People who film themselves, make video calls or show small work at home need soft, even light from all round the phone's lens. They have one desk or a corner of a room, and put the equipment away after each use. We need a ring light stand that holds the phone in the middle of the ring. It should serve a person seated at the desk it stands on, and a person seated or standing with the lamp on the floor.

The user sets it up by hand, without tools, and stows it in one piece with nothing loose to lose. It runs from an ordinary USB charger. The light can be switched between warm, neutral and cool white, and dimmed. Height and tilt must stay where they are put. It is used indoors, in dry rooms, perhaps twice a day.

| Subject | Target or limit |
|---|---|
| Yearly volume | 50,000 |
| Cost, packed, ex works | aim of €15 |
| Outside diameter of the lit ring | 250 mm or more |
| Height of the ring's centre above the surface | from 450 mm or lower to 1,150 mm or higher |
| Stowed size, without the lead | within 320 x 320 x 130 mm |
| Mass without phone | 2.5 kg at most |
| Phones | 60 to 90 mm wide, up to 250 g, upright or turned |
| Tilt of the ring | 20° forward to 45° back, held with the heaviest phone |
| Hand force to change the height | 15 to 40 N |
| Stability at full height with the heaviest phone | stands on a 6° slope, at any tilt |
| Supply | USB-A, 5 V, 2 A at most |

The designer's answer:

## What the limits ask for

The stowed size and the height pull against each other: a lamp that packs into 320 mm must lift its ring's centre to 1,150 mm. Three load cases follow.

- **Ring laid level.** Ring, holder and phone weigh about 0.53 kg, 0.13 m from the tilt hinge: 0.53 x 9.81 x 0.13 = 0.7 N m. I design for 1 N m.
- **Knock at full height.** Lamp and phone weigh 24 N, and the centre of mass lies about 126 mm from the front tipping line. The lamp tips at 24 x 0.126 = 3 N m, so the locked foot of the pole must hold 4 N m.
- **Weight on the pole.** The lowest sliding joint carries an estimated 6.4 N.

## A base that is also the storage tray

| Layout | Result at the brief's limits |
|---|---|
| Tripod | Its tipping line lies at half the feet's radius. To match a round base with a line at 112 mm, the feet must reach 224 mm, a 450 mm circle on the desk |
| Pole in screwed sections | Packs small, but leaves loose parts |
| Round base, folding telescopic pole | One piece; the ring lies on the base. Chosen |

The base is 290 mm across at its foot. A platform rises from a ledge 54 mm above the floor, and the ring lies on the ledge round it. The ring is 290 mm outside and 234 mm inside; the platform's foot is 229 mm, which leaves 2.5 mm a side.

The pole folds into a channel across the platform. Its pivot stands 94 mm behind the centre, and the closed pole measures 226 mm to the tilt hinge, which lies 132 mm from the ring's centre. As 94 + 132 = 226, the ring lands concentric. With the pivot in the middle, the closed pole could be only 132 mm long. Its tubes would shrink to about 80 mm and, with 45 mm of overlap, gain 35 mm a stage.

## Reaching 1,150 mm from a 226 mm pole

Each stage adds about 127 mm. Six sliding tubes would put the ring's centre at about 1,155 mm, with every joint on its stop. I use seven, which reach 1,282 mm, so at 1,150 mm each joint keeps about 19 mm more overlap.

Twist collars would hold firmly, but seven of 10 mm take 70 mm of the closed length, and the user must turn each one. Friction joints need only a pull. The eight tubes step from 26 to 12 mm in diameter. The lower seven have 0.4 mm walls: at 4 N m the lowest sees 4,000 / 203 mm³ = 20 MPa. The narrower tubes, weakened by peg holes of 5 and 7 mm, are still to be worked out.

Two nylon half shells, 45 mm long, guide each sliding tube with 0.05 mm of clearance. A wave spring behind the tube takes up that play. At about 30 N and a friction of 0.3 on both sides, the drag is 2 x 0.3 x 30 = 18 N.

## Locking the foot of the pole

Rubber washers on the pivot are to keep the pole from dropping; their friction must be measured, also after the rubber has set. The lock is a sleeve that screws down until its 39 mm flange presses on the deck beside the pole. The flange's front corners bear 10.7 mm ahead of the pivot, so 4 N m puts 370 N on them. Whether the deck and the threads bear that needs a sum before release. One and a half turns lift it 3 mm, to 51 mm above the pivot; the deck's front corner swings at 50.6 mm, and passes.

## Ballast

With the ring laid back level at full height, the centre of mass is about 305 mm up and 57 mm behind the middle. The nearest tipping line runs 112 mm from the middle, at 30° to the rear: (112 - 57 x 0.87) / 305 = 0.20, or 11°. Without the 1.0 kg of ballast the same sum gives under 3°. The cost aim decides its form: two identical blanked steel plates, not a casting.

## Tilt, light and phone

One M5 screw is both axle and lock of the tilt hinge. Finger tight at 0.5 N m it pulls about 500 N. Two faces at about 7 mm radius and a friction of 0.2 hold 2 x 0.2 x 500 x 7 = 1.4 N m. The hinge stands 19 mm behind the ring, so the ring can lean forward before its lower edge meets the pole.

The ring is to hold 120 LEDs, warm and cool, under an opal cover. They are to run in parallel groups from 5 V through resistors, which saves a driver. The model has only the bare board yet. Four keys sit on the lead.

The phone sits between a fixed and a sprung jaw. A pair of jaws that centre themselves needs a linkage; one moving jaw on two rods costs less, and the phone then sits off centre. The two springs (0.24 N/mm each, 76 mm free) press with 8 N on a 60 mm phone and 23 N on a 90 mm one. A ball joint turns the phone.

## Materials and processes at 50,000 a year

| Pieces | Material | Process, and what it asks |
|---|---|---|
| Base shell, cover, bush, knob, controller case | ABS | Injection moulding: even walls, draft |
| Pole socket, head connector, stem, ball | PA6-GF30 | Moulding: cored sections; the socket's thread lies across its parting |
| Lock sleeve, collar nut | Acetal | Moulding: threads shallow enough to strip off the core |
| Ring housing, clamp body, cover and jaw | PC-ABS | Moulding: side cores for lugs and hooks |
| Diffuser | Opal PC | Moulding: side cores for its barbs |
| Tubes | Aluminium | Drawing: one section all along; anodising |
| Shoes | PA6 | Multi-cavity moulding |
| Ballast | S235 steel | Blanking: plain outline; zinc plating |
| Guide rods | 23MnB4 steel | Cold heading: small head; hardening, plating |
| Springs | Spring steel; 301 stainless for the waves | Coiling; blanking and forming, one wave size for all joints |
| Washers, jaw pads | NBR | Die cutting: flat |
| Keypad | Silicone | Compression moulding |
| Boards | FR4 | Etching, reflow |

Bought parts are screws, nuts, washers, disc springs, socket pin, head rivet, feet, and the leads with their grommet and plug.

## Building it from the inside out

1. Start with the narrowest tube: fit shoes and spring, slide on the next tube, roll its ends. Repeat outward; only the widest and the narrowest tube keep plain ends.
2. Run the sleeve onto the socket, pin the widest tube in it, then glue the bush and rivet the head connector.
3. Lower the pole into the base and bolt it. Close the base with the ballasted cover.
4. Build the ring with its stem, join it to the pole with the tilt screw, then screw on the clamp.
5. Connect the controller and test.

## Check against the brief

| Target | Verdict |
|---|---|
| 50,000 a year | The processes suit it; cavities, cycle times and assembly time are to be planned |
| €15 | Not costed. Moulded threads, plate ballast, one wave spring for all joints and the resistor supply serve it |
| Ring 250 mm | Met: 290 mm |
| Height 450 to 1,150 mm | Met: 393 to 1,282 mm |
| Stowed size | Met: about 300 mm with the lead's first bend, 115 mm high at the jaws |
| 2.5 kg | About 2.2 kg estimated; to be weighed |
| Phones | Width met: pads span 58 to 91 mm. Grip on 250 g to be tested |
| Tilt | Range met: 28° forward, 180° back. Holding 1 N m to be tested |
| Height force 15 to 40 N | Missed in part: with 18 N of drag the lowest joint takes about 24 N to raise, but only 12 N to lower, as the weight helps. With all tolerances loose the drag itself falls to an estimated 12 to 14.5 N on the lower six joints, still about twice the load. Before release the wave spring must be made stiffer and the gap it fills must vary less, so that the measured drag stays between 15 + 6.4 = 21.4 N and 40 - 6.4 = 33.6 N at all tolerances (the model still has the softer spring and the more variable gap); the shoes may then wear faster, and the user must hold the base down while raising the ring, as only 24 - 6.4 = 17.6 N rests below the joint |
| 6° slope | About 11° by calculation; to be tested |
| 2 A | 8 W / 5 V = 1.6 A by calculation; to be tested |
| Soft, even light; three whites, dimmed | Not shown: the keys are drawn, the circuit must be designed and the light tested |
| Two uses a day | Wear of shoes and threads to be tested |

These weak spots stay open:

- The pole sways at full height. The wave springs hold a joint closed only to an estimated 0.5 to 0.7 N m, and a level ring reaches that. The stiffer spring must keep them closed at the ring's 0.7 N m.
- The lit band is only 28 mm wide, because the bore must clear the platform. If the light proves too hard, the platform must shrink.
- A 90 mm phone sits 17 mm off centre, where the brief asks for the middle. Either the jaws must centre it, or the buyer must agree; I have no answer yet.
- The lowest stage can turn without a stop, so the lead may wind round the pole. It needs a stop.
- The tilt knob can be screwed right out and lost. Its screw must be made captive.

design.py (build123d, millimetres) builds the pieces and their assembly, and ends with product, the parts list, where each made piece names the folder of its shop programs. Its other words: bodies: what moves as one, the first standing still; joins: how the copies of a body hold; joints: a tree, each at 0 in the pose drawn; stops: copies that meet at the end of a range; springs: their two ends; cables: drawn only; order: each copy with the way it comes from, and how far; show: about six seconds of the product at work; set: formed after fitting; prop: only held or worked on; limbs: a latch, tab or flap that bends as part of its piece; carries: the load of its use; yearly: how many are made in a year; spec: the ratings, loads, sizes and flows of such a product. Part 1 of 2:

FILE: design.py
"""Folding LED ring light: round base, telescopic pole, tilting ring and sprung phone clamp."""
from math import copysign, cos, radians, tan

from build123d import *


WALL, RIB = 2.5, 1.5
SHUT_OFF = 4  # degrees of lean where a mould's halves shut on each other
PILOT = {2.2: 1.7, 2.9: 2.3, 4.2: 3.3}  # cored holes for tapping screws
CLEAR = {2.2: 2.5, 2.9: 3.5, 4: 4.2, 4.2: 5, 5: 5.2, 6: 6.3}  # holes that screws pass through
PITCH, TOOTH, THREAD_PLAY = 2, 0.9, 0.2  # moulded threads: a tooth's mean width, and the play on the diameter
FLANK = TOOTH - THREAD_PLAY / 2 * tan(radians(30))  # from a tooth to the one that it bears on

# Base: heights from the floor
BASE_D, PLATFORM_D, PLATFORM_DRAFT = 288, 225, 4
RIM_Z, LEDGE_Z, PLATFORM_Z = 2, 54, 83
CHANNEL_W, SLOT_W, CHEEK = 42, 32.6, 16
POLE_Y, PIVOT_Z, PIVOT_HOLE = 94, 35, CLEAR[6]
BASE_RIBS = ((-60, 10), (-15, 10), (30, 10), (POLE_Y - CHEEK + 1.4, 26))  # place and depth
COVER_D, COVER_RIB = BASE_D - 2 * WALL, 6
WELL_R, WELLS, WELL_Z = 129, 6, 34  # cover screws, with the feet between them
BALLAST, BALLAST_X, BALLAST_Y, BALLAST_Z = (80, 160, 5), 67, -8, 13.5
BALLAST_PITCH, BALLAST_HOLE, BALLAST_CORNER = 110, CLEAR[4.2], 10
FRICTION_T, FOLD_DISC = 1, (10, 28)  # rubber washers of the base hinge, squeezed by 0.12; bore and diameter

# Pole: heights from the pivot
LUG, DECK = 30, PLATFORM_Z - PIVOT_Z
SOCKET_RIBS = 12
LOCK_THREAD, LOCK_DEPTH, LOCK_FROM, LOCK_TO = 34.8, 0.8, DECK + 4, DECK + 12
SLEEVE_D, SLEEVE_H, FLANGE_D, FLANGE_H, FLUTES, FLUTE_Z = 34.5, 97, 39, 13, 12, 24
BUSH_D, BUSH_FROM, BUSH_TO, BUSH_LIP, GLUE_HOLE, GLUE_Z = 31.5, DECK + SLEEVE_H - 10, 178, 2, 5.5, DECK + SLEEVE_H + 1
TUBE_D = (26, 24, 22, 20, 18, 16, 14, 12)  # steps of 2 leave room for shoes and springs
TUBE_L = (168, 172, 173, 174, 175, 176, 177, 196)
TUBE_WALL, TOP_WALL, LIP, GROOVE, GROOVE_R = 0.4, 1, 0.9, 1.2, 0.5
WALLS = [TUBE_WALL] * (len(TUBE_D) - 1) + [TOP_WALL]
RIMS = [0] + [TUBE_WALL] * (len(TUBE_D) - 2) + [0]  # the widest and the narrowest tube have no rolled ends
SHOE_L, SHOE_T, SHOE_GAP = 45, 0.55, 0.2  # 0.05 clear in bores that are drawn to 0.02
PEGS = ((10, 7), (35, 5))  # height and diameter: of two sizes, so that a shoe fits its tube only one way round
GATE_NOTCH = (4, 0.6)  # in a shoe's end; it keeps the gate's vestige off the stops
LEAF, LEAF_H, LEAF_FREE, LEAF_R, WAVES = (36, 3, 0.3), 0.55, 1.15, 2, 2  # slide spring, with its height between two tubes and free
SHOE_WINDOW = (LEAF[0] + 0.4, LEAF[1] + 0.2)
SEAT_Z, PIN_D, PIN_HOLE, PIN_Z = 6, 3, 3.2, 10.5
PULLED = (60, 7.5, 7.5, 7.5, 7.5, 7.5, 20)  # how far each sliding tube stands out of the one round it
FOOT_Z = [SEAT_Z] + [PIN_Z + PIN_D / 2 + k * TUBE_WALL + sum(PULLED[:k + 1]) for k in range(7)]
CAP_D, CAP_BORE, CAP_TOP, CAP_ROOF, CAP_END, RIVET_DOWN = 17, TUBE_D[-1] - 0.06, 13, 15.6, 34, 9  # head connector, below the hinge
CAP_LEAD_IN = (1.2, 20)  # length and angle, at the mouth of its bore
HINGE_Z = FOOT_Z[-1] + TUBE_L[-1] + CAP_ROOF

# Ring: y up its face, z forward from its back
TILT = 33
RING_R, BAND, SEAM_Z, DOME = 131, 28, 17, 10  # the bore swings past the platform's edge with 1 to spare
RING_BACK, RING_SIDE, DIFFUSER_T = 2, 1.7, 1.3  # walls
CATCHES, CATCH_ARC, CATCH_Z, BARB = 9, 4, 15, 0.4
GATE_RIB, GATE_R, GATES, GATE_START = (3, 1.3), RING_R - BAND / 2 + RING_SIDE + 1, 6, 85  # on the inner wall, between the catches
BOARD_W, BOARD_T, BOARD_Z, POSTS, POST_START = 18, 1, 14, 5, 83
HINGE, STEM_PIVOT = Vector(0, -132, -19), Vector(0, 5 - RING_R, -5.5)
TONGUE, TONGUE_R, STEM_FOOT, FORK_GAP, FORK_OUT = 10.65, 8.5, 10.45, 10.5, 9.5
KNOB_D, KNOB_L, KNOB_FROM, KNOB_TO = 13, 21, -2, 7  # from the underside of the bolt's head
TILT_BOLT, TILT_NUT = (5, 30, 8, 3.5), (5, 8, 4.7)  # ISO 4017 M5 x 30 and ISO 4032 M5
DISC_SPRING = (4.2, 10, 0.6)  # pressed flat
LEAD_D, CORE_D, LEAD_HOLE = 3.5, 1.1, 5  # the lead leaves by the outer wall, which stands above the ledge when folded
LEAD_OUT = Vector(-1, 0).rotate(Axis.Z, POST_START)
LEAD_AT = LEAD_OUT * (RING_R + BAND / 2 - RING_SIDE - 0.1) + (0, 0, 6)
RING_PADS = [LEAD_OUT * (RING_R + out) for out in (0, -7, 7)]  # plus, warm return, cool return

# Phone holder: from the middle of the ball
STEM_W, STEM_L, STEM_END, STEM_TOE, STEM_BACK, STEM_FRONT = 13.5, 120, 9.1, 26, 5, 12
ROOT_W, ROOT_L, ROOT_R = 18.5, 2.5, 8  # the stem's blend into the ring
BALL_D, NECK_D, NECK_L, BALL_KEY, KEY_BOSS, SWIVEL = 16, 7, 13, 5.4, 2, 20
CUP_THREAD, CUP_DEPTH, CUP_FROM = 20, 0.5, 1.5
COLLAR_D, COLLAR_BACK, COLLAR_FRONT = 25, -8, 10
CLAMP_W, CLAMP_Z, TRAY, CLAMP_END, CLAMP_SPLIT = 28, 18, 6, 37.5, -30
JAW_X, JAW_W, JAW_H, PAD = 29.5, 21, 17, (18, 8, 1.5)
SPAN = (58, 91)  # between the pads, shut and wide open, for phones of 60 to 90
SLIDER_X = SPAN[0] + 2 * PAD[2] - JAW_X
ROD_D, ROD_L, ROD_HEAD, ROD_Y, ROD_X, ROD_GRIP = 3, 70, (6.5, 1.2), 8, 33, 7
SPRING_D, SPRING_WIRE, SPRING_FREE = 4.5, 0.5, 76
CLAMP_SCREWS = [(-17, 0), (17, 0)]  # over the channel when folded
PHONE = (69, 139, 7.5)
OPENED = PHONE[0] - SPAN[0] - 0.4  # the pads give 0.2 each
SPRING_L = ROD_X - CLAMP_SPLIT - WALL - OPENED

# Inline controller, on the floor behind the pole
CASE, CASE_WALL, CASE_SPLIT, CASE_H, CASE_Y, PLUG_Y = (80, 22), 1.5, 6, 13.5, 216, 295
CONTROL, CONTROL_Z, SWITCH_H, SHEATH_X = (62, 17, 1), 3.5, 2.5, 33
KEY_PITCH, KEY_ARM, KEY_SWING, KEY_WEB = 9, 23, 3, CASE_H - CASE_WALL - CONTROL_Z - CONTROL[2] - 0.8
KEYS = [(KEY_PITCH * (k - 1.5), 0) for k in range(4)]
CASE_SCREWS, INDICATOR = [(-22.5, 0), (22.5, 0)], (-17, 6.3)
USB_PADS, OUT_PADS = [(-28.5, 5), (-28.5, -5)], [(28.5, 5), (28.5, 0), (28.5, -5)]

CUT, SIDES = Mode.SUBTRACT, (1, -1)


def slope(angle):
    return tan(radians(angle))


def cone(d, z0, z1, angle=0, mode=Mode.ADD):
    """A round feature, d across at z0, that narrows by the draft angle toward z1."""
    on, h = Plane((0, 0, z0), (0, 1, 0), (0, 0, z1 - z0)), abs(z1 - z0)
    add(Solid.make_cone(d / 2, d / 2 - h * slope(angle), h, on) if angle else Solid.make_cylinder(d / 2, h, on), mode=mode)


def taper(sketch, z0, z1, angle=0, mode=Mode.ADD):
    """A sketch extruded from z0 to z1 with draft."""
    on = Plane((0, 0, z0), z_dir=(0, 0, z1 - z0))
    for face in sketch.faces():
        prism = Solid.extrude(face.moved(Pos(Z=z0)), (0, 0, z1 - z0))
        add(prism.draft(prism.faces().filter_by(Axis.Z, reverse=True), on, angle) if angle else prism, mode=mode)


def pad(size, z0, z1, angle=0, at=(0, 0), r=0, mode=Mode.ADD):
    """A drafted rectangular feature with corner radius r."""
    with BuildSketch() as outline, Locations(at):
        RectangleRounded(*size, r) if r else Rectangle(*size)
    taper(outline.sketch, z0, z1, angle, mode)


def hexagon(flats, z0, z1, mode=Mode.ADD):
    with BuildSketch() as outline:
        RegularPolygon(flats / 2, 6, major_radius=False)
    taper(outline.sketch, z0, z1, mode=mode)


def across(y=0, z=0, side=1):
    """The place of a cross hole: its z runs along +x or -x."""
    return Pos(0, y, z) * Rot(Y=90 * side)


def thread(d, depth, z, turns):
    """A moulded 60 degree thread that rises from the height z. It stands depth off the diameter d, inward if that is negative."""
    way, rise = copysign(1, depth), abs(depth) + 0.3
    with BuildSketch(Plane.XZ) as tooth, Locations((d / 2 + depth - way * rise / 2, z)):
        Trapezoid(TOOTH + (2 * rise - abs(depth)) * slope(30), rise, 60, rotation=-90 * way)
    turn = Solid.sweep(tooth.sketch.face(), Edge.make_helix(PITCH, PITCH, d / 2, (0, 0, z)), is_frenet=True)
    for k in range(turns):
        add(Pos(Z=k * PITCH) * turn)


# ---- Base


def channel(grow):
    """The trough for the folded pole, and the narrower slot between the hinge cheeks."""
    floor = PIVOT_Z - FLANGE_D / 2 - grow
    with BuildPart() as p:
        pad((CHANNEL_W + 2 * grow, 240), PLATFORM_Z, floor, 0.5, (0, POLE_Y - CHEEK + grow - 120))
        fillet(p.edges().filter_by(Axis.Y).group_by(Axis.Z)[0], 8 + grow)
        if not grow:
            cone(BASE_D - 3.5, PLATFORM_Z, floor, 0.5, Mode.INTERSECT)
        pad((SLOT_W + 2 * grow, 40), PLATFORM_Z, floor + 2.5, 0.5, (0, POLE_Y + LUG / 2 + 0.6 + grow - 20))
    return p.part


def base_body(inset):
    with BuildPart() as p:
        cone(BASE_D - 2 * inset, LEDGE_Z - inset, RIM_Z, -1)
        cone(PLATFORM_D - 2 * inset, PLATFORM_Z - inset, LEDGE_Z - inset, -PLATFORM_DRAFT)
        circles = p.edges().filter_by(GeomType.CIRCLE).group_by(Axis.Z)
        fillet(circles[1] + circles[2], 1.2)
        add(channel(inset), mode=CUT)
    return p.part


def make_base_shell():
    with BuildPart() as room:  # ribs and screw bosses
        add(base_body(WALL))
        for y, depth in BASE_RIBS:
            pad((PLATFORM_D, RIB), PLATFORM_Z - WALL, PLATFORM_Z - WALL - depth, 0.5, (0, y), mode=CUT)
        with PolarLocations(WELL_R, WELLS):
            cone(8.5, LEDGE_Z - WALL, WELL_Z, 0.5, CUT)
            pad((15, RIB), LEDGE_Z - WALL, WELL_Z + 2, 0.5, (7.5, 0), mode=CUT)
    with BuildPart() as p:
        add(base_body(0))
        add(room.part, mode=CUT)
        with PolarLocations(WELL_R, WELLS):
            cone(PILOT[4.2], WELL_Z, LEDGE_Z - WALL, 0.5, CUT)
        with Locations(across(POLE_Y, PIVOT_Z)):
            cone(PIVOT_HOLE, -CHANNEL_W / 2, CHANNEL_W / 2, mode=CUT)
    return p.part


def ballast_holes():
    return [(side * BALLAST_X, BALLAST_Y + end * BALLAST_PITCH / 2) for side in (1, -1) for end in (1, -1)]


def ballast_cradle(floor):
    top = BALLAST_Z + BALLAST[2]
    with BuildPart() as p:
        pad([s + 2 * RIB + 0.7 for s in BALLAST[:2]], floor, top, 0.5, r=BALLAST_CORNER + RIB)
        pad([s + 0.4 for s in BALLAST[:2]], top, floor, 0.5, r=BALLAST_CORNER, mode=CUT)
        pad((RIB, BALLAST[1] + RIB), floor, BALLAST_Z, 0.5)
        with GridLocations(0, BALLAST_PITCH / 2, 1, 3):
            pad((BALLAST[0] + RIB, RIB), floor, BALLAST_Z, 0.5)
    return p.part


def make_bottom_cover():
    floor, top = RIM_Z + WALL, RIM_Z + WALL + COVER_RIB
    with BuildPart() as p:
        cone(COVER_D, RIM_Z, top, 1)
        cone(COVER_D - 4, top, floor, 1, CUT)
        with PolarLocations(0, WELLS // 2, 180 / WELLS, 180):
            pad((COVER_D - 2, RIB), floor, top, 0.5)
        with PolarLocations(WELL_R * cos(radians(180 / WELLS)), WELLS, 180 / WELLS):
            pad((RIB, WELL_R), floor, top, 0.5)
        with PolarLocations(WELL_R, WELLS):
            cone(15, floor, WELL_Z, 1)
            cone(11, RIM_Z, WELL_Z - WALL, 1, CUT)
            cone(CLEAR[4.2], WELL_Z - WALL, WELL_Z, mode=CUT)
        with Locations([(side * BALLAST_X, BALLAST_Y) for side in (1, -1)]):  # each ballast plate lies on ribs, in a fence that takes its knocks
            add(ballast_cradle(floor))
        with Locations(ballast_holes()):
            cone(8.5, floor, BALLAST_Z, 0.5)
            cone(PILOT[4.2], BALLAST_Z, floor, 0.5, CUT)
    return p.part


def make_ballast():
    with BuildPart() as p:
        pad(BALLAST[:2], 0, BALLAST[2], r=BALLAST_CORNER)
        with GridLocations(0, BALLAST_PITCH, 1, 2):
            Hole(BALLAST_HOLE / 2)
    return p.part


def make_washer(bore, d, thickness):
    with BuildPart() as p:
        cone(d, 0, thickness)
        Hole(bore / 2)
    return p.part


def make_friction_washer():
    return make_washer(*FOLD_DISC, FRICTION_T)


# ---- Pole


def socket_bore():
    """Drafted, with ribs that centre the widest tube"""
    with BuildPart() as p:
        cone(TUBE_D[0] + 0.2, SEAT_Z, LOCK_TO, -0.5)
        with PolarLocations(TUBE_D[0] / 2 + 1, SOCKET_RIBS):
            pad((2, RIB), SEAT_Z, LOCK_TO - 2, mode=CUT)
    return p.part


def make_pole_socket():
    with BuildSketch() as lug:
        Circle(LUG / 2)
        Rectangle(DECK - 6, LUG, align=(Align.MAX, Align.CENTER))
    with BuildSketch() as coring:
        Circle(LUG / 2 - WALL)
        Circle(6.5, mode=CUT)
        split(bisect_by=Plane.YZ.offset(-3))
    with BuildPart() as p:
        cone(LUG - 0.4, 14, LOCK_FROM, -2.5)
        pad((LUG, LUG + 3.6), 0, LOCK_FROM, at=(0, -2), mode=Mode.INTERSECT)
        for side in (1, -1):
            with Locations(across()):
                taper(lug.sketch, 0, side * LUG / 2, 0.6)
                taper(coring.sketch, side * LUG / 2, side * RIB, 1, CUT)
                with GridLocations(0, LUG - 6.5, 1, 2):
                    pad((33, 2.5), side * LUG / 2, side * 11, 1, (-23, 0), mode=CUT)
                cone(FOLD_DISC[0], side * LUG / 2, side * (LUG + FRICTION_T) / 2)  # centres a friction washer
        cone(LOCK_THREAD - 2 * LOCK_DEPTH, LOCK_FROM, LOCK_TO)
        thread(LOCK_THREAD - 2 * LOCK_DEPTH, LOCK_DEPTH, LOCK_FROM + 1, 3)
        add(socket_bore(), mode=CUT)
        with Locations(across(), across(side=-1)):
            cone(PIVOT_HOLE - 0.15, 0, LUG, -0.6, CUT)
        with Locations(across(z=PIN_Z)):
            cone(PIN_HOLE, -LUG, LUG, mode=CUT)
    return p.part


def make_pole_bush():
    """Glued over the mouth of the widest tube. It guides the lock sleeve, and its lip stops the next tube's shoes."""
    mouth = SEAT_Z + TUBE_L[0]
    with BuildPart() as p:
        cone(BUSH_D, BUSH_FROM, BUSH_TO, 1)
        cone(TUBE_D[0] + 0.2, mouth, BUSH_FROM, -0.6, CUT)
        cone(TUBE_D[1] + 0.3, mouth, BUSH_TO, 1, CUT)
        cone(TUBE_D[0] + 1.5, BUSH_TO, mouth + BUSH_LIP, 1, CUT)
        with Locations(Pos(Z=GLUE_Z) * Rot(X=90)):
            cone(GLUE_HOLE, 0, BUSH_D, mode=CUT)
    return p.part


def make_lock_sleeve():
    """Screws down on the hinge cheeks and locks the pole upright."""
    with BuildPart() as flutes:
        with PolarLocations(SLEEVE_D / 2 + 1, FLUTES, 180 / FLUTES):
            pad((4, 4.8), SLEEVE_H, FLUTE_Z, 0.6)
        cone(SLEEVE_D + 0.2, SLEEVE_H, FLUTE_Z, -0.55, CUT)
    with BuildPart() as p:
        cone(FLANGE_D, 0, FLANGE_H - 5, 1)
        cone(FLANGE_D - 0.9, FLANGE_H - 5, FLANGE_H, 1)
        cone(SLEEVE_D, SLEEVE_H, FLANGE_H, -1)
        add(flutes.part, mode=CUT)
        cone(LOCK_THREAD + THREAD_PLAY, FLANGE_H, 0, -0.6, CUT)  # runs out past the socket's thread, so that the flange seats first
        thread(LOCK_THREAD + THREAD_PLAY, -LOCK_DEPTH, LOCK_FROM - DECK + 1 - FLANK, 3)
        cone(BUSH_D + 0.3, SLEEVE_H, 0, -0.55, CUT)
    return p.part


def tube_section(k, inset):
    """The outline of tube k, or what lies inset within it. The rib behind its groove stands 0.6 deep in the next tube's groove."""
    r = TUBE_D[k] / 2
    with BuildSketch() as groove, Locations((0, GROOVE + GROOVE_R + 2 * inset - r)):
        Triangle(a=8, b=8, c=8, align=(Align.CENTER, Align.MAX))
        fillet(groove.vertices().sort_by(Axis.Y)[-1], GROOVE_R + inset)
    with BuildSketch() as outline:
        Circle(r - inset)
        if k:
            add(groove.sketch, mode=CUT)
    return outline.sketch


def make_tube(k):
    """Tube k, from the widest. Its rolled-in ends stop the next tube's shoes.
    The widest has no groove, so that a twist on the ring turns the pole and spares the ribs."""
    d, length, rim = TUBE_D[k], TUBE_L[k], RIMS[k]
    with BuildSketch() as mouth:
        add(tube_section(k, WALLS[k]))
        Circle(d / 2 - LIP, mode=Mode.INTERSECT)
    with BuildPart() as p:
        cone(d, 0, length)
        if rim:
            fillet(p.edges().filter_by(GeomType.CIRCLE), 0.6)
        taper(tube_section(k, 0), 0, length, mode=Mode.INTERSECT)
        taper(tube_section(k, WALLS[k]), rim, length - rim, mode=CUT)
        taper(mouth.sketch, 0, length, mode=CUT)
        for side, z, hole in tube_holes(k):
            with Locations(across(z=z, side=side)):
                cone(hole, 0, d, mode=CUT)
    return p.part


def tube_holes(k):
    """Side, height and size of the holes for pin, pegs and rivet. The second shoe is upside down, and so are its holes."""
    if k == 0:
        return [(side, PIN_Z - SEAT_Z, PIN_HOLE) for side in SIDES]
    pegs = [(side, z if side > 0 else SHOE_L - z, peg) for side in SIDES for z, peg in PEGS]
    return pegs + [(side, TUBE_L[k] - RIVET_DOWN, PIN_HOLE) for side in SIDES if k == len(TUBE_D) - 1]


def shoe_window(reach):
    """Half the slide spring's window, with leaning ends, from the axis to reach behind it"""
    with BuildPart() as p, Locations(across(reach / 2, SHOE_L / 2)):
        pad((SHOE_WINDOW[0], reach), SHOE_WINDOW[1] / 2, 0, -SHUT_OFF)
    return p.part


def make_shoe(k):
    """Half shell, pressed by its pegs into the foot of tube k, with a lead-in at each end. Its twin is the same piece upside down:
    at the front the two leave room for the rib, and at the back they frame the slide spring"""
    r = TUBE_D[k] / 2
    with BuildPart() as seat:
        cone(2 * r, 0, SHOE_L)
        for z, peg in PEGS:
            with Locations(across(z=z)):
                cone(peg + 0.08, 0, 2 * r, mode=CUT)
        cone(2 * (r - WALLS[k]) + 0.1, 0, SHOE_L)  # the pegs end just short of the bore
    with BuildPart() as p:
        cone(2 * (r + SHOE_T), 0, SHOE_L)
        chamfer(p.edges().filter_by(GeomType.CIRCLE), 0.15)
        add(seat.part, mode=CUT)
        split(bisect_by=Plane.YZ.offset(SHOE_GAP / 2))
        pad((SHOE_WINDOW[1], r), 0, SHOE_L, at=(0, -r), mode=CUT)
        add(shoe_window(2 * r), mode=CUT)
        pad((r, GATE_NOTCH[0]), 0, GATE_NOTCH[1], at=(r, 0), mode=CUT)
    return p.part


def leaf_line():
    """The feet and crowns of the slide spring, in the middle of its thickness."""
    return [(LEAF[0] * (k / WAVES - 1) / 2, (LEAF_H - LEAF[2]) * (k % 2) + LEAF[2] / 2) for k in range(2 * WAVES + 1)]


def make_slide_spring():
    """Wave leaf behind each sliding tube. Its crowns press both ends of the shoes onto the front of the bore with 20 to 30 N,
    which takes up the play."""
    with BuildPart() as p:
        with BuildSketch(Plane.XZ):
            with BuildLine():
                FilletPolyline(*leaf_line(), radius=LEAF_R + LEAF[2] / 2)
            trace(line_width=LEAF[2])
        extrude(amount=LEAF[1] / 2, both=True)
    return p.part


def make_head_connector():
    """Pressed and riveted on the top tube. The ring's lugs grip the rim of its tongue, which stands proud of the hub"""
    with BuildSketch() as tongue:
        Circle(TONGUE_R)
        Rectangle(CAP_TOP + 1, 14, align=(Align.MIN, Align.CENTER))
    with BuildSketch() as coring:
        Circle(TONGUE_R - 2.2)
        Rectangle(CAP_TOP - 0.5, 8, align=(Align.MIN, Align.CENTER))
        Circle(4.6, mode=CUT)
    with BuildPart() as p:
        cone(CAP_D, -CAP_TOP, -CAP_END)
        with Locations(across()):
            for side in (1, -1):
                taper(tongue.sketch, 0, side * TONGUE / 2, 1)
                taper(coring.sketch, side * TONGUE / 2, side * RIB, 1, CUT)
                cone(10, side * TONGUE / 2, side * (TONGUE / 2 - 0.3), mode=CUT)
            cone(CLEAR[5], -CAP_D, CAP_D, mode=CUT)
        with Locations(across(z=-CAP_ROOF - RIVET_DOWN)):
            cone(6.5, -CAP_D / 2, CAP_D / 2)
            cone(PIN_HOLE, -CAP_D, CAP_D, mode=CUT)
        cone(CAP_BORE, -CAP_ROOF, -CAP_END, mode=CUT)
        cone(CAP_BORE, CAP_LEAD_IN[0] - CAP_END, -CAP_END, -CAP_LEAD_IN[1], CUT)
    return p.part

def make_tilt_knob():
    """Wing knob, moulded all round the head of an ISO 4017 M5 bolt; slackened and turned upright, it folds into the channel"""
    with BuildPart() as p:
        cone(KNOB_D, KNOB_FROM, KNOB_TO, 1)
        pad((KNOB_L, 4), KNOB_FROM, KNOB_TO, 1, r=1.8)
        fillet(p.edges().group_by(Axis.Z)[-1], 0.8)
        cone(7, KNOB_TO, 5.5, 2, CUT)
        add(make_bolt(*TILT_BOLT), mode=CUT)
    return p.part

# ---- Ring


def catches(arc, *corners):
    """A section, given from the middle of the band, swept through arc at each catch on both edges of the ring."""
    with BuildPart() as p:
        with BuildSketch(Plane.XZ.shift_origin((RING_R, 0, 0))):
            Polygon(*corners, align=None)
            mirror(about=Plane.YZ)
        pair = revolve(axis=Axis.Z, revolution_arc=arc, mode=Mode.PRIVATE)
        with PolarLocations(0, CATCHES, 90 - arc / 2):
            add(pair)
    return p.part


def catch_windows():
    """Cored from the back with leaning ends, they leave a ledge for each barb of the diffuser, and vent the ring"""
    x = BAND / 2 - RING_SIDE + BARB + 0.05
    with BuildPart() as p:
        for window in catches(CATCH_ARC + 1, (x - 2.4, 0), (x + 0.15, 0), (x, CATCH_Z), (x - 1.2, CATCH_Z)).solids():
            ends = window.faces().filter_by(GeomType.PLANE).filter_by(Axis.Z, reverse=True)
            add(window.draft(ends, Plane.XY.offset(CATCH_Z), SHUT_OFF))
    return p.part


def fork_gap():
    """The drafted slot between the two lugs, which takes the head connector and the stem"""
    with BuildPart() as p:
        pad((FORK_GAP, 2 * BAND), 0, 2 * HINGE.Z, -0.5, (0, -RING_R))
    return p.part


def make_ring_housing():
    with BuildSketch() as lug:
        for centre, r in ((HINGE, 8), (STEM_PIVOT, 5), (Vector(0, -RING_R - 5, 1.2), 0.5), (Vector(0, 11.2 - RING_R, 1.2), 0.5)):
            with Locations((-centre.Z, centre.Y)):
                Circle(r)
        make_hull()
    with BuildPart() as p:
        with BuildSketch(Plane.XZ.shift_origin((RING_R, 0, 0))):
            for side, back, mode in ((0, 0, Mode.ADD), (RING_SIDE, RING_BACK, CUT)):
                with BuildSketch(mode=mode) as trough:
                    with Locations((0, (SEAM_Z + back) / 2)):
                        Trapezoid(BAND - 2 * side, SEAM_Z - back, 89.4, rotation=180)
                    fillet(trough.vertices().group_by(Axis.Y)[0], 3 - side)
        revolve(axis=Axis.Z)
        add(catch_windows(), mode=CUT)
        with PolarLocations(RING_R, POSTS, POST_START):
            cone(6, RING_BACK, BOARD_Z, 1)
            cone(PILOT[2.9], BOARD_Z, RING_BACK, 0.5, CUT)
        for start in (20, -20):  # ribs under the board
            with PolarLocations(RING_R, POSTS, POST_START + start):
                pad((BOARD_W, 1.3), RING_BACK, BOARD_Z, 0.6)
        with PolarLocations(GATE_R, GATES, GATE_START):  # ribs that take the gates, clear of the diffuser's seat
            pad(GATE_RIB, RING_BACK, SEAM_Z, 0.5)
        with GridLocations(FORK_GAP / 2 + FORK_OUT, 0, 2, 1):  # a rib behind each lug ties it to both side walls
            pad((RIB, BAND - 2), RING_BACK, BOARD_Z, 0.6, (0, -RING_R))
        with Locations(across()):
            taper(lug.sketch, -FORK_OUT, FORK_OUT)
        add(fork_gap(), mode=CUT)
        with Locations(across(HINGE.Y, HINGE.Z)):  # pocket of the tilt nut, which bears on the whole thickness of the lug
            cone(KNOB_D, -FORK_OUT, -FORK_OUT - TILT_NUT[2], 1)
            hexagon(TILT_NUT[1] - 0.08, -FORK_OUT, -FORK_OUT - TILT_NUT[2], CUT)
            cone(CLEAR[5], -FORK_OUT, FORK_OUT, mode=CUT)
        with Locations(across(STEM_PIVOT.Y, STEM_PIVOT.Z)):
            cone(CLEAR[4], -FORK_OUT, FORK_OUT, mode=CUT)
        with Locations(Pos(LEAD_AT) * Rot(X=90)):
            cone(LEAD_HOLE, -1, 2 * RING_SIDE, mode=CUT)
    return p.part


def make_diffuser():
    x, z = BAND / 2 - RING_SIDE, CATCH_Z - 0.2
    with BuildPart() as p:
        with BuildSketch(Plane.XZ.shift_origin((RING_R, 0, SEAM_Z))):
            Ellipse(BAND / 2, DOME)
            Ellipse(BAND / 2 - DIFFUSER_T, DOME - DIFFUSER_T, mode=CUT)
            split(bisect_by=Plane.ZX)
        revolve(axis=Axis.Z)
        add(catches(CATCH_ARC, (x - 1.3, z - 2.2), (x - 0.3, z - 2.2), (x + BARB, z - 0.4), (x + BARB, z), (x - 0.1, z),
                    (x - 0.1, SEAM_Z), (x + 1, SEAM_Z), (x - 1.4, SEAM_Z + 5.6)))  # barbed tabs with a lead-in
    return p.part


def make_led_board():
    with BuildPart() as p:
        cone(2 * RING_R + BOARD_W, 0, BOARD_T)
        Hole(RING_R - BOARD_W / 2)
        with PolarLocations(RING_R, POSTS, POST_START):
            Hole(CLEAR[2.9] / 2)
    return p.part


# ---- Phone holder


def make_stem():
    """Its foot is gripped by the ring's lugs, and stops on the ring's back: upright with its instep, 30 degrees back with its heel"""
    with BuildSketch() as foot:
        for centre, r in (((0, 0), 5), ((0, -8), 1.5), ((-STEM_BACK, STEM_TOE), 2)):
            with Locations(centre):
                Circle(r)
        make_hull()
    with BuildSketch() as bar:
        with Locations((0, STEM_L)):
            Circle(STEM_W / 2)
            Rectangle(STEM_W, STEM_L - STEM_END, align=(Align.CENTER, Align.MAX))
    with BuildPart() as root:
        with BuildSketch() as flare, Locations((0, STEM_END)):
            Trapezoid(ROOT_W, ROOT_L, 40, align=(Align.CENTER, Align.MIN))
            Rectangle(STEM_W - 0.2, ROOT_R, align=(Align.CENTER, Align.MIN))
        taper(flare.sketch, STEM_BACK, STEM_FRONT + ROOT_R, 1)
        with Locations(across(STEM_END + RIB + ROOT_R, STEM_FRONT + ROOT_R)):
            cone(2 * ROOT_R, -ROOT_W, ROOT_W, mode=CUT)
        with Locations((0, -STEM_PIVOT.Y)):
            cone(2 * RING_R - BAND - 0.2, STEM_BACK, STEM_FRONT + ROOT_R, 0.6, Mode.INTERSECT)
    with BuildPart() as p:
        taper(bar.sketch, STEM_BACK, STEM_FRONT, 1)
        fillet(p.edges().group_by(Axis.Z)[-1], 0.6)
        add(root.part)
        with Locations(across()):
            taper(foot.sketch, -STEM_FOOT / 2, STEM_FOOT / 2)
        pad((STEM_W - 2 * WALL, STEM_L - STEM_TOE), STEM_BACK, STEM_FRONT - 3, 1, (0, (STEM_L + STEM_TOE) / 2 + 4), 4, CUT)
        pad((5.5, 22), -5, STEM_FRONT - 3, 1, (0, STEM_TOE - 3), mode=CUT)
        pad((5.5, 10), -5, WALL, 1, (0, 9.5), mode=CUT)
        with Locations((0, STEM_L)):
            cone(11.5, STEM_FRONT, STEM_FRONT + KEY_BOSS, 1)
            pad((NECK_D + 0.2, BALL_KEY + 0.2), STEM_FRONT + KEY_BOSS, STEM_FRONT - 1, mode=CUT)
            cone(CLEAR[2.9], STEM_BACK, STEM_FRONT, mode=CUT)
        with Locations(across()):
            cone(CLEAR[4], -TONGUE, TONGUE, mode=CUT)
    return p.part


def make_ball():
    """A flat belt keeps the parting line off the seats, and two flats key the neck to the stem"""
    with BuildPart() as p:
        Sphere(BALL_D / 2)
        cone(BALL_D - 0.2, -BALL_D, 6, mode=Mode.INTERSECT)
        cone(NECK_D, -7, -NECK_L - 1, 0.5)
        with GridLocations(0, BALL_KEY + 2, 1, 2):
            pad((NECK_D, 2), KEY_BOSS - NECK_L, -NECK_L - 1, mode=CUT)
        cone(8.5, 6, -4, 1, CUT)
        cone(PILOT[2.9], -NECK_L - 1, 0, mode=CUT)
    return p.part


def make_collar_nut():
    """Presses the ball into its cup; the neck stops on the cone of its mouth"""
    with BuildPart() as p:
        cone(COLLAR_D, COLLAR_FRONT, COLLAR_BACK, 1)
        chamfer(p.edges().sort_by(Axis.Z)[0], 4)
        with PolarLocations(COLLAR_D / 2 + 0.9, FLUTES):
            cone(3.8, COLLAR_BACK, COLLAR_FRONT - 2, 1, CUT)
        cone(CUP_THREAD + THREAD_PLAY, 0, COLLAR_FRONT, -0.6, CUT)
        cone(BALL_D + 2.5, 0, -3, 1, CUT)
        thread(CUP_THREAD + THREAD_PLAY, -CUP_DEPTH, CUP_FROM + 0.8 + FLANK, 3)
        Sphere(BALL_D / 2, mode=CUT)
        cone(NECK_D / cos(radians(SWIVEL)), 0, COLLAR_BACK, -SWIVEL, CUT)
    return p.part


def clamp_half(start, end, depth):
    """Half the clamp's thickness, from a square end at start to a bowed one at end."""
    with BuildSketch() as outline:
        with Locations((end - 75, 0)):
            Circle(75)
        with Locations((start, 0)):
            Rectangle(100, CLAMP_W, align=(Align.MIN, Align.CENTER), mode=Mode.INTERSECT)
        fillet(outline.vertices().filter_by(lambda v: v.X > start + 1 and abs(v.Y) > 1), 1.5)
    with BuildPart() as p:
        taper(outline.sketch, CLAMP_Z, CLAMP_Z + depth, 1)
        fillet(p.edges().group_by(Axis.Z)[-1 if depth > 0 else 0], 0.8)
    return p.part


def clamp_tray(way):
    """Front (1) or back (-1) of the spring case. The cross wall stops the rod heads at the widest span"""
    floor = CLAMP_Z + way * (TRAY - WALL)
    stop = ROD_X - (SPAN[1] - SPAN[0])
    with BuildPart() as p:
        add(clamp_half(CLAMP_SPLIT, CLAMP_END, way * TRAY))
        for x0, x1 in ((CLAMP_SPLIT + WALL, stop - RIB), (stop, CLAMP_END - 3)):
            pad((x1 - x0, CLAMP_W - 2 * WALL), CLAMP_Z, floor, 1, ((x0 + x1) / 2, 0), mode=CUT)
        with Locations(across(ROD_Y, CLAMP_Z), across(-ROD_Y, CLAMP_Z)):
            cone(ROD_D + 0.3, CLAMP_SPLIT, 0, mode=CUT)
            cone(SPRING_D + 0.5, stop - 2 * RIB, stop + RIB, mode=CUT)
    return p.part


def jaw(x):
    """The finger whose inner face lies at x. Its tip leans over the phone's edge and is scooped as a lead-in."""
    z = CLAMP_Z + TRAY
    with BuildPart() as p:
        with BuildSketch(Plane.XZ) as side:
            with Locations((x, z)):
                Polygon((0, 0), (4, 0), (3.8, 10), (1.5, JAW_H), (-2.5, JAW_H), (0, 9), align=None)
            fillet(side.vertices().group_by(Axis.Y)[-1], 0.7)
        extrude(amount=JAW_W, both=True)
        pad((20, JAW_W), z, z + JAW_H, 4, (x, 0), mode=Mode.INTERSECT)
        with Locations((x - 8, 0, z + JAW_H + 9)):
            Sphere(12, mode=CUT)
    return p.part


def make_clamp_body():
    with BuildPart() as p:
        add(clamp_tray(1))
        add(jaw(JAW_X))
        with Locations(CLAMP_SCREWS):
            cone(6, CLAMP_Z + TRAY - WALL, CLAMP_Z - TRAY + WALL, 0.5)
            cone(PILOT[2.9], CLAMP_Z - TRAY + WALL, CLAMP_Z + TRAY - 1.7, 0.5, CUT)
    return p.part


def make_clamp_cover():
    with BuildPart() as p:
        add(clamp_tray(-1))
        cone(CUP_THREAD - 2 * CUP_DEPTH, CUP_FROM, CLAMP_Z - TRAY)
        thread(CUP_THREAD - 2 * CUP_DEPTH, CUP_DEPTH, CUP_FROM + 0.8, 4)
        Sphere(BALL_D / 2, mode=CUT)
        cone(13, CUP_FROM, CLAMP_Z - TRAY, 1, CUT)
        with Locations(CLAMP_SCREWS):
            cone(CLEAR[2.9], CLAMP_Z - TRAY, CLAMP_Z, mode=CUT)
    return p.part


def make_sliding_jaw():
    """Built like the fixed jaw, toward +x, and fitted half a turn round."""
    with BuildPart() as p:
        for way in (1, -1):
            add(clamp_half(-CLAMP_SPLIT, SLIDER_X + CLAMP_END - JAW_X, way * TRAY))
        add(jaw(SLIDER_X))
        with Locations(across(z=CLAMP_Z)):
            pad((7, 8), -CLAMP_SPLIT, ROD_GRIP - CLAMP_SPLIT, 1, r=1, mode=CUT)
            with GridLocations(0, 2 * ROD_Y, 1, 2):
                cone(ROD_D - 0.08, -CLAMP_SPLIT, ROD_GRIP - CLAMP_SPLIT, mode=CUT)
    return p.part


def make_guide_rod():
    with BuildPart() as p:
        cone(ROD_D, -ROD_L, 0)
        cone(ROD_HEAD[0], 0, ROD_HEAD[1])
        chamfer(p.edges().sort_by(Axis.Z)[0], 0.3)
    return p.part


def make_spring():
    return make_washer(SPRING_D - 2 * SPRING_WIRE, SPRING_D, SPRING_L)


def make_jaw_pad():
    with BuildPart() as p:
        pad(PAD[:2], 0, PAD[2], r=1)
    return p.part


# ---- Controller


def case_half(outside):
    """A tray from the split to the height outside; a rib at each end pinches the lead"""
    way = 1 if outside > CASE_SPLIT else -1
    with BuildPart() as p:
        pad(CASE, CASE_SPLIT, outside, 1, r=7)
        fillet(p.edges().group_by(Axis.Z)[-1 if way > 0 else 0], 2)
        pad([s - 2 * CASE_WALL for s in CASE], CASE_SPLIT, outside - way * CASE_WALL, 1, r=5.5, mode=CUT)
        with GridLocations(CASE[0] - 11, 0, 2, 1):
            pad((1.2, CASE[1] - 2.5), outside - way * CASE_WALL, CASE_SPLIT, 0.5)
        with Locations(across(z=CASE_SPLIT), across(z=CASE_SPLIT, side=-1)):
            cone(LEAD_D - 0.7, 0, CASE[0], mode=CUT)
            cone(LEAD_D, CASE[0] / 2 - 2, CASE[0] / 2, -15, CUT)
    return p.part


def make_controller_base():
    with BuildPart() as p:
        add(case_half(0))
        pad((1.2, CONTROL[1] - 4), CASE_WALL, CONTROL_Z, 0.5)
        with Locations(CASE_SCREWS):
            cone(7.5, CASE_WALL, CONTROL_Z, 1)
            cone(4.8, 0, CONTROL_Z - CASE_WALL, 1, CUT)
            cone(CLEAR[2.2], 0, CONTROL_Z, mode=CUT)
    return p.part


def make_controller_lid():
    with BuildPart() as p:
        add(case_half(CASE_H))
        with Locations(CASE_SCREWS):
            cone(4.8, CASE_H - CASE_WALL, CONTROL_Z + CONTROL[2], 0.5)
            cone(PILOT[2.2], CONTROL_Z + CONTROL[2], CASE_H - 1.3, 0.5, CUT)
        with Locations(KEYS):
            cone(7, CASE_H - CASE_WALL, CASE_H, mode=CUT)
        with Locations(INDICATOR):
            cone(1.5, CASE_H - CASE_WALL, CASE_H, mode=CUT)
    return p.part


def make_keypad():
    """Stands on the board on five legs; legs and web return each key"""
    with BuildPart() as p:
        pad((39, 9), KEY_WEB, KEY_WEB + 0.8, r=1)
        with GridLocations(KEY_PITCH, 0, len(KEYS) + 1, 1):
            cone(2.2, KEY_WEB, 0, 1)
        with Locations(KEYS):
            cone(6.5, KEY_WEB + 0.8, KEY_WEB + 4.1, 2)
            cone(3, KEY_WEB, SWITCH_H + 0.3, 1)
        fillet(p.edges().group_by(Axis.Z)[-1], 0.6)
    return p.part


def make_controller_board():
    with BuildPart() as p:
        pad(CONTROL[:2], 0, CONTROL[2])
        with Locations(CASE_SCREWS):
            Hole(CLEAR[2.2] / 2)
    return p.part


# ---- Bought parts


def make_screw(d, length, head_d, head_h):
    with BuildPart() as p:
        cone(head_d, 0, head_h)
        fillet(p.edges().sort_by(Axis.Z)[-1], head_h / 2)
        cone(d, 0, -length)
        with PolarLocations(0, 2, 0, 180):
            pad((d, d / 5), head_h, head_h / 3, mode=CUT)
    return p.part


def make_bolt(d, length, flats, head_h):
    with BuildPart() as p:
        hexagon(flats, 0, head_h)
        cone(d, 0, -length)
    return p.part


def make_nut(d, flats, height, with_insert=0):
    with BuildPart() as p:
        hexagon(flats, 0, height)
        if with_insert:
            cone(flats - 0.6, height, with_insert, 20)
        Hole(d / 2)
    return p.part


def make_pin(length):
    with BuildPart() as p:
        cone(PIN_D, 0, length)
    return p.part


def make_rivet(grip):
    """Semi-tubular, drawn as set: the last 2 of its hollow tail are rolled over"""
    with BuildPart() as p:
        cone(5.2, 0, 1.2, 30)
        cone(PIN_D, 0, -grip)
        cone(4.8, -grip, -grip - 0.7, 30)
        cone(1.9, -grip - 0.7, 1 - grip, mode=CUT)
    return p.part


def make_grommet():
    """Moulded on the lead; a pull seats its flange inside the ring"""
    with BuildPart() as p:
        cone(LEAD_HOLE + 2, 0, -2)
        cone(LEAD_HOLE, 0, RING_SIDE)
        cone(LEAD_HOLE + 1, RING_SIDE, RING_SIDE + 2, 20)
        Hole(LEAD_D / 2)
    return p.part


def make_usb_plug():
    with BuildPart() as p:
        pad((20, 15), 0, 8, at=(10, 0), r=2)
        pad((12, 12), 1.75, 6.25, at=(26, 0))  # USB-A shell, 12 x 4.5
        pad((9, 11.4), 4, 5.95, at=(27.5, 0), mode=CUT)
        with Locations(across(z=4)):
            cone(7, 0, -8, 7)
    return p.part


def make_phone():
    with BuildPart() as p:
        pad(PHONE[:2], 0, PHONE[2], r=10)
        fillet(p.edges().filter_by(Plane.XY), 0.8)
        pad((PHONE[0] - 5, PHONE[1] - 5), PHONE[2], PHONE[2] - 0.2, r=7.5, mode=CUT)
        for side, y, length in ((1, 28, 16), (-1, 22, 9), (-1, 35, 9)):
            pad((1, length), 2.5, 5, at=(side * PHONE[0] / 2, y))
    return p.part


# ---- Places
POLE = Pos(0, POLE_Y, PIVOT_Z)
HEAD = POLE * Pos(Z=HINGE_Z)
RING = HEAD * Rot(X=90 - TILT) * Pos(-HINGE)
STEM = RING * Pos(STEM_PIVOT)
CLAMP = STEM * Pos(0, STEM_L, STEM_FRONT + NECK_L)
CONTROLLER = Pos(0, CASE_Y) * Rot(Z=-90)
KEYPAD = CONTROLLER * Pos(Z=CONTROL_Z + CONTROL[2])
PLUG = Pos(0, PLUG_Y) * Rot(Z=90)
GROMMET = RING * Plane(LEAD_AT, z_dir=LEAD_OUT).location
SLIDING = range(1, len(TUBE_D))
CHEEK_X = SLOT_W / 2 + WALL - (DECK - 6) * slope(0.5)  # where the pivot's washers bear
PAD_Z = CLAMP_Z + TRAY + 0.5 + PAD[1] / 2
PHONE_X = JAW_X - PAD[2] - (SPAN[0] + OPENED) / 2

if __name__ == "__main__":
    big_screw, screw, small_screw = make_screw(4.2, 16, 8, 3.5), make_screw(2.9, 9.5, 5.5, 2.4), make_screw(2.2, 9.5, 4.2, 1.8)
    ballast_screw, disc_spring = make_screw(4.2, 13, 8, 3.5), make_washer(*DISC_SPRING)
    ballast, friction_washer, washer = make_ballast(), make_friction_washer(), make_washer(6.4, 12, 1.6)
    rod, spring, jaw_pad, slide_spring = make_guide_rod(), make_spring(), make_jaw_pad(), make_slide_spring()
    foot = Cone(8.4, 10, RIM_Z, align=(Align.CENTER, Align.CENTER, Align.MAX))
    tube = [POLE * Pos(Z=z) * make_tube(k) for k, z in enumerate(FOOT_Z)]
    middles = {k: POLE * Pos(Z=FOOT_Z[k] + SHOE_L / 2) for k in SLIDING}
    shoes = {k: [middles[k] * Rot(Y=turn) * Pos(Z=-SHOE_L / 2) * make_shoe(k) for turn in (0, 180)] for k in SLIDING}
    tilt_axis = RING * across(HINGE.Y, HINGE.Z)
    knob = tilt_axis * Pos(Z=FORK_OUT + 1 - KNOB_FROM) * Rot(Z=-20)
    assembly = Compound(children=[
        Location() * make_base_shell(),  # Base shell-1
        Location() * make_bottom_cover(),  # Bottom cover-1
        *[Pos(side * BALLAST_X, BALLAST_Y, BALLAST_Z) * ballast for side in SIDES],  # Ballast
        *[Pos(x, y, BALLAST_Z + BALLAST[2]) * ballast_screw for x, y in ballast_holes()],  # Ballast screw
        *[at * Pos(Z=WELL_Z - WALL) * Rot(X=180) * big_screw for at in PolarLocations(WELL_R, WELLS)],  # Cover screw
        *[at * Pos(Z=RIM_Z) * foot for at in PolarLocations(WELL_R, WELLS, 180 / WELLS)],  # Foot
        *[POLE * across(side=side) * Pos(Z=LUG / 2) * friction_washer for side in SIDES],  # Friction washer
        *[POLE * across(side=side) * Pos(Z=CHEEK_X) * washer for side in SIDES],  # Pivot washer
        POLE * across() * Pos(Z=CHEEK_X + 1.6) * make_bolt(6, 50, 10, 4),  # Pivot bolt-1
        POLE * across(side=-1) * Pos(Z=CHEEK_X + 1.6) * make_nut(6, 10, 5.2, 7),  # Pivot nut-1
        POLE * make_pole_socket(),  # Pole socket-1
        POLE * across(z=PIN_Z) * Pos(Z=-LUG / 2) * make_pin(LUG),  # Socket pin-1
        POLE * Pos(Z=DECK) * make_lock_sleeve(),  # Lock sleeve-1
        POLE * make_pole_bush(),  # Pole bush-1
        tube[0],  # Tube 26-1
        tube[1],  # Tube 24-1
        tube[2],  # Tube 22-1
        tube[3],  # Tube 20-1
        tube[4],  # Tube 18-1
        tube[5],  # Tube 16-1
        tube[6],  # Tube 14-1
        tube[7],  # Tube 12-1
        *shoes[1],  # Shoe 24
        *shoes[2],  # Shoe 22
        *shoes[3],  # Shoe 20
        *shoes[4],  # Shoe 18
        *shoes[5],  # Shoe 16
        *shoes[6],  # Shoe 14
        *shoes[7],  # Shoe 12
        *[middles[k] * Pos(Y=TUBE_D[k] / 2) * Rot(X=-90, Z=90) * slide_spring for k in SLIDING],  # Slide spring

        HEAD * make_head_connector(),  # Head connector-1
        HEAD * across(z=-CAP_ROOF - RIVET_DOWN) * Pos(Z=CAP_D / 2) * make_rivet(CAP_D),  # Head rivet-1
        tilt_axis * Pos(Z=FORK_OUT) * make_washer(5.3, 10, 1),  # Tilt washer-1

        knob * make_bolt(*TILT_BOLT),  # Tilt screw-1
        knob * make_tilt_knob(),  # Tilt knob-1
        tilt_axis * Pos(Z=-FORK_OUT - TILT_NUT[2]) * make_nut(*TILT_NUT),  # Tilt nut-1
        RING * make_ring_housing(),  # Ring housing-1
        RING * Pos(Z=BOARD_Z) * make_led_board(),  # LED board-1
        *[RING * at * Pos(Z=BOARD_Z + BOARD_T) * screw for at in PolarLocations(RING_R, POSTS, POST_START)],  # Board screw
        RING * make_diffuser(),  # Diffuser-1
        GROMMET * make_grommet(),  # Grommet-1
        STEM * make_stem(),  # Stem-1
        *[STEM * across(side=side) * Pos(Z=FORK_OUT) * disc_spring for side in SIDES],  # Disc spring
        STEM * across() * Pos(Z=FORK_OUT + DISC_SPRING[2]) * make_screw(4, 30, 8, 3.1),  # Stem screw-1
        STEM * across(side=-1) * Pos(Z=FORK_OUT + DISC_SPRING[2]) * make_nut(4, 7, 3.2, 5),  # Stem nut-1
        CLAMP * make_ball(),  # Ball-1
        STEM * Pos(0, STEM_L, STEM_FRONT - 3) * Rot(X=180) * screw,  # Ball screw-1
        CLAMP * make_collar_nut(),  # Collar nut-1
        CLAMP * make_clamp_cover(),  # Clamp cover-1
        CLAMP * make_clamp_body(),  # Clamp body-1
        *[CLAMP * Pos(x, y, CLAMP_Z - TRAY) * Rot(X=180) * screw for x, y in CLAMP_SCREWS],  # Clamp screw
        CLAMP * Pos(X=-OPENED) * Rot(Z=180) * make_sliding_jaw(),  # Sliding jaw-1
        *[CLAMP * across(side * ROD_Y, CLAMP_Z) * Pos(Z=ROD_X - OPENED) * rod for side in SIDES],  # Guide rod
        *[CLAMP * across(side * ROD_Y, CLAMP_Z) * Pos(Z=CLAMP_SPLIT + WALL) * spring for side in SIDES],  # Spring
        *[CLAMP * Pos(X=PHONE_X) * Rot(Z=90 * side) * Pos(0, JAW_X - PHONE_X, PAD_Z) * Rot(X=90) * jaw_pad for side in SIDES],  # Jaw pad
        CLAMP * Pos(PHONE_X, 0, CLAMP_Z + TRAY) * make_phone(),  # Phone-1
        CONTROLLER * make_controller_base(),  # Controller base-1
        CONTROLLER * Pos(Z=CONTROL_Z) * make_controller_board(),  # Controller board-1
        KEYPAD * make_keypad(),  # Keypad-1
        CONTROLLER * make_controller_lid(),  # Controller lid-1
        *[CONTROLLER * Pos(x, y, CONTROL_Z - CASE_WALL) * Rot(X=180) * small_screw for x, y in CASE_SCREWS],  # Controller screw
        PLUG * make_usb_plug(),  # USB plug-1
    ])


def point(place, *xyz):
    return list((place * Pos(*xyz)).position)


def copies(name, count):
    return [f"{name}-{k + 1}" for k in range(count)]


def made(material, finish, *names, **words):
    return {name: {"folder": name.lower().replace(" ", "_"), "material": material, "finish": finish, **words} for name in names}


def put(names, way, travel):
    return {"put": [names] if isinstance(names, str) else names, "from": list(way), "travel": travel}


def screw_on(name, place, way, travel):
    return {**put(name, way, travel), "lead": PITCH, "at": list(place.position)}


def cable(d, colour, *stations):
    return {"d": d, "finish": f"{colour} rubber", "through": [[body, point(place, at), list(way)] for body, place, at, way in stations]}


def joint(name, kind, on, moves, place, axis, span, **words):
    return {"name": name, "type": kind, "on": on, "moves": moves, "at": list(place.position), "axis": list(axis), "range": span, **words}


X, Y, Z = Vector(1, 0, 0), Vector(0, 1, 0), Vector(0, 0, 1)
UP, FRONT = Z.rotate(Axis.X, -TILT), -Y.rotate(Axis.X, -TILT)  # along the ring's face, and out of it
OUT = LEAD_OUT.rotate(Axis.X, 90 - TILT)
BLACK, CORES = "#38383a plastic", ("red", "yellow", "white")
TRAVEL = {k: FOOT_Z[k - 1] + TUBE_L[k - 1] - RIMS[k - 1] - SHOE_L - FOOT_Z[k] for k in SLIDING}
EXTEND = {k: f"extend {k}" if k > 1 else "extend 1.slide" for k in SLIDING}
SHUT = {EXTEND[k]: -PULLED[k - 1] for k in SLIDING}
SECTION = ["pole"] + [f"section {d}" for d in TUBE_D[1:]]
TUBE = [f"Tube {d}-1" for d in TUBE_D]
SHOES = {k: copies(f"Shoe {TUBE_D[k]}", 2) for k in SLIDING}
LEAVES = {k: f"Slide spring-{k}" for k in SLIDING}

product = {
    "name": "Folding ring light with phone clamp",
    "yearly": 50000,
    "pieces": {
        **made("ABS", BLACK, "Base shell", "Bottom cover", "Pole bush", "Tilt knob", "Controller base", "Controller lid"),
        **made("PA6-GF30", BLACK, "Pole socket", "Head connector", "Stem", "Ball"),
        **made("acetal (POM)", BLACK, "Lock sleeve", "Collar nut"),
        **made("PC-ABS", BLACK, "Ring housing", "Clamp cover", "Clamp body", "Sliding jaw"),
        **made("PC", "white plastic", "Diffuser"),
        # drawn with their groove and anodised; only their two ends are rolled in after nesting
        **made("aluminium 5052-H32", "black anodised", *[f"Tube {d}" for d in TUBE_D[1:-1]], set=True),
        **made("aluminium 6063-T6", "black anodised", "Tube 26", "Tube 12"),
        **made("PA6", BLACK, *[f"Shoe {d}" for d in TUBE_D[1:]]),
        **made("mild steel S235", "zinc steel", "Ballast"),
        **made("bolt steel 23MnB4", "zinc steel", "Guide rod"),
        **made("spring steel", "steel", "Spring"),
        **made("stainless spring steel 301", "steel", "Slide spring", flexible=True),
        **made("rubber NBR", "black rubber", "Friction washer", "Jaw pad"),
        **made("silicone", "dark grey rubber", "Keypad"),
        **made("FR4", "white plastic", "LED board"),
        **made("FR4", "green plastic", "Controller board"),
        "Ballast screw": {"bought": "TAPPING 4.2x13"},
        "Cover screw": {"bought": "TAPPING 4.2x16"},
        "Board screw": {"bought": "TAPPING 2.9x9.5"},
        "Ball screw": {"bought": "TAPPING 2.9x9.5"},
        "Clamp screw": {"bought": "TAPPING 2.9x9.5"},
        "Controller screw": {"bought": "TAPPING 2.2x9.5"},
        "Foot": {"bought": "FOOT 20x2"},
        "Pivot bolt": {"bought": "ISO4017 M6x50"},
        "Pivot washer": {"bought": "ISO7089 M6"},
        "Pivot nut": {"bought": "ISO7040 M6"},
        "Socket pin": {"bought": "ISO2338 3x30"},  # a slip fit, shut in between the friction washers
        "Head rivet": {"bought": "semi-tubular rivet DIN 6791 3 x 19", "material": "cold-heading steel C10C", "finish": "zinc steel", "set": True},
        "Tilt screw": {"bought": "ISO4017 M5x30"},
        "Tilt washer": {"bought": "ISO7089 M5"},
        "Tilt nut": {"bought": "ISO4032 M5"},
        "Stem screw": {"bought": "ISO7045 M4x30"},
        # they keep the stem's hinge at about 1 N m while the plastic settles
        "Disc spring": {"bought": "disc spring washer DIN 2093 10 x 4.2 x 0.6, 600 N", "material": "spring steel", "finish": "blackened steel"},
        "Stem nut": {"bought": "ISO10511 M4"},
        "Grommet": {"bought": "strain-relief grommet for a 5 hole, moulded on its 3.5 lead", "material": "TPE", "finish": "black rubber"},
        "USB plug": {"bought": "USB-A plug 5 V 2 A, moulded on its 1.5 m lead", "material": "PVC", "finish": "black plastic", "grams": 6},
        "Phone": {"bought": "smartphone", "prop": True, "material": "glass", "finish": "#15161a plastic", "grams": 180},
    },
    "bodies": {
        "base": ["Base shell-1"],  # controller and plug count with it, though only their leads hold them
        "pole": ["Pole socket-1", "Socket pin-1", *copies("Friction washer", 2), TUBE[0], "Pole bush-1"],
        "sleeve": ["Lock sleeve-1"],
        **{SECTION[k]: [TUBE[k], *SHOES[k], LEAVES[k]] for k in SLIDING[:-1]},
        SECTION[-1]: [TUBE[-1], *SHOES[7], LEAVES[7], "Head connector-1", "Head rivet-1"],
        "ring": ["Ring housing-1", "LED board-1", *copies("Board screw", POSTS), "Diffuser-1", "Grommet-1",
                 "Tilt nut-1", "Tilt washer-1", "Stem screw-1", "Stem nut-1", *copies("Disc spring", 2)],
        "knob": ["Tilt screw-1", "Tilt knob-1"],
        "stem": ["Stem-1", "Ball-1", "Ball screw-1"],
        "clamp": ["Clamp cover-1", "Clamp body-1", *copies("Clamp screw", 2), *copies("Spring", 2), "Jaw pad-2"],
        "collar": ["Collar nut-1"],
        "jaw": ["Sliding jaw-1", *copies("Guide rod", 2), "Jaw pad-1"],
        "phone": ["Phone-1"],
    },
    "joins": [
        ["Pole bush-1", TUBE[0], "glue"],
        *[[name, "Pole socket-1", "glue"] for name in copies("Friction washer", 2)],  # self-adhesive
        *[[name, TUBE[k], "press"] for k in SLIDING for name in SHOES[k]],
        ["Head connector-1", TUBE[-1], "press"],
        ["Head rivet-1", "Head connector-1", "stake"],
        ["Tilt nut-1", "Ring housing-1", "press"],
        ["Tilt knob-1", "Tilt screw-1", "overmould"],
        ["Diffuser-1", "Ring housing-1", "snap"],
        ["Grommet-1", "Ring housing-1", "snap"],
        ["Jaw pad-1", "Sliding jaw-1", "glue"],
        ["Jaw pad-2", "Clamp body-1", "glue"],
        *[[name, "Sliding jaw-1", "press"] for name in copies("Guide rod", 2)],
        *[[name, "Bottom cover-1", "glue"] for name in copies("Foot", WELLS)],
    ],
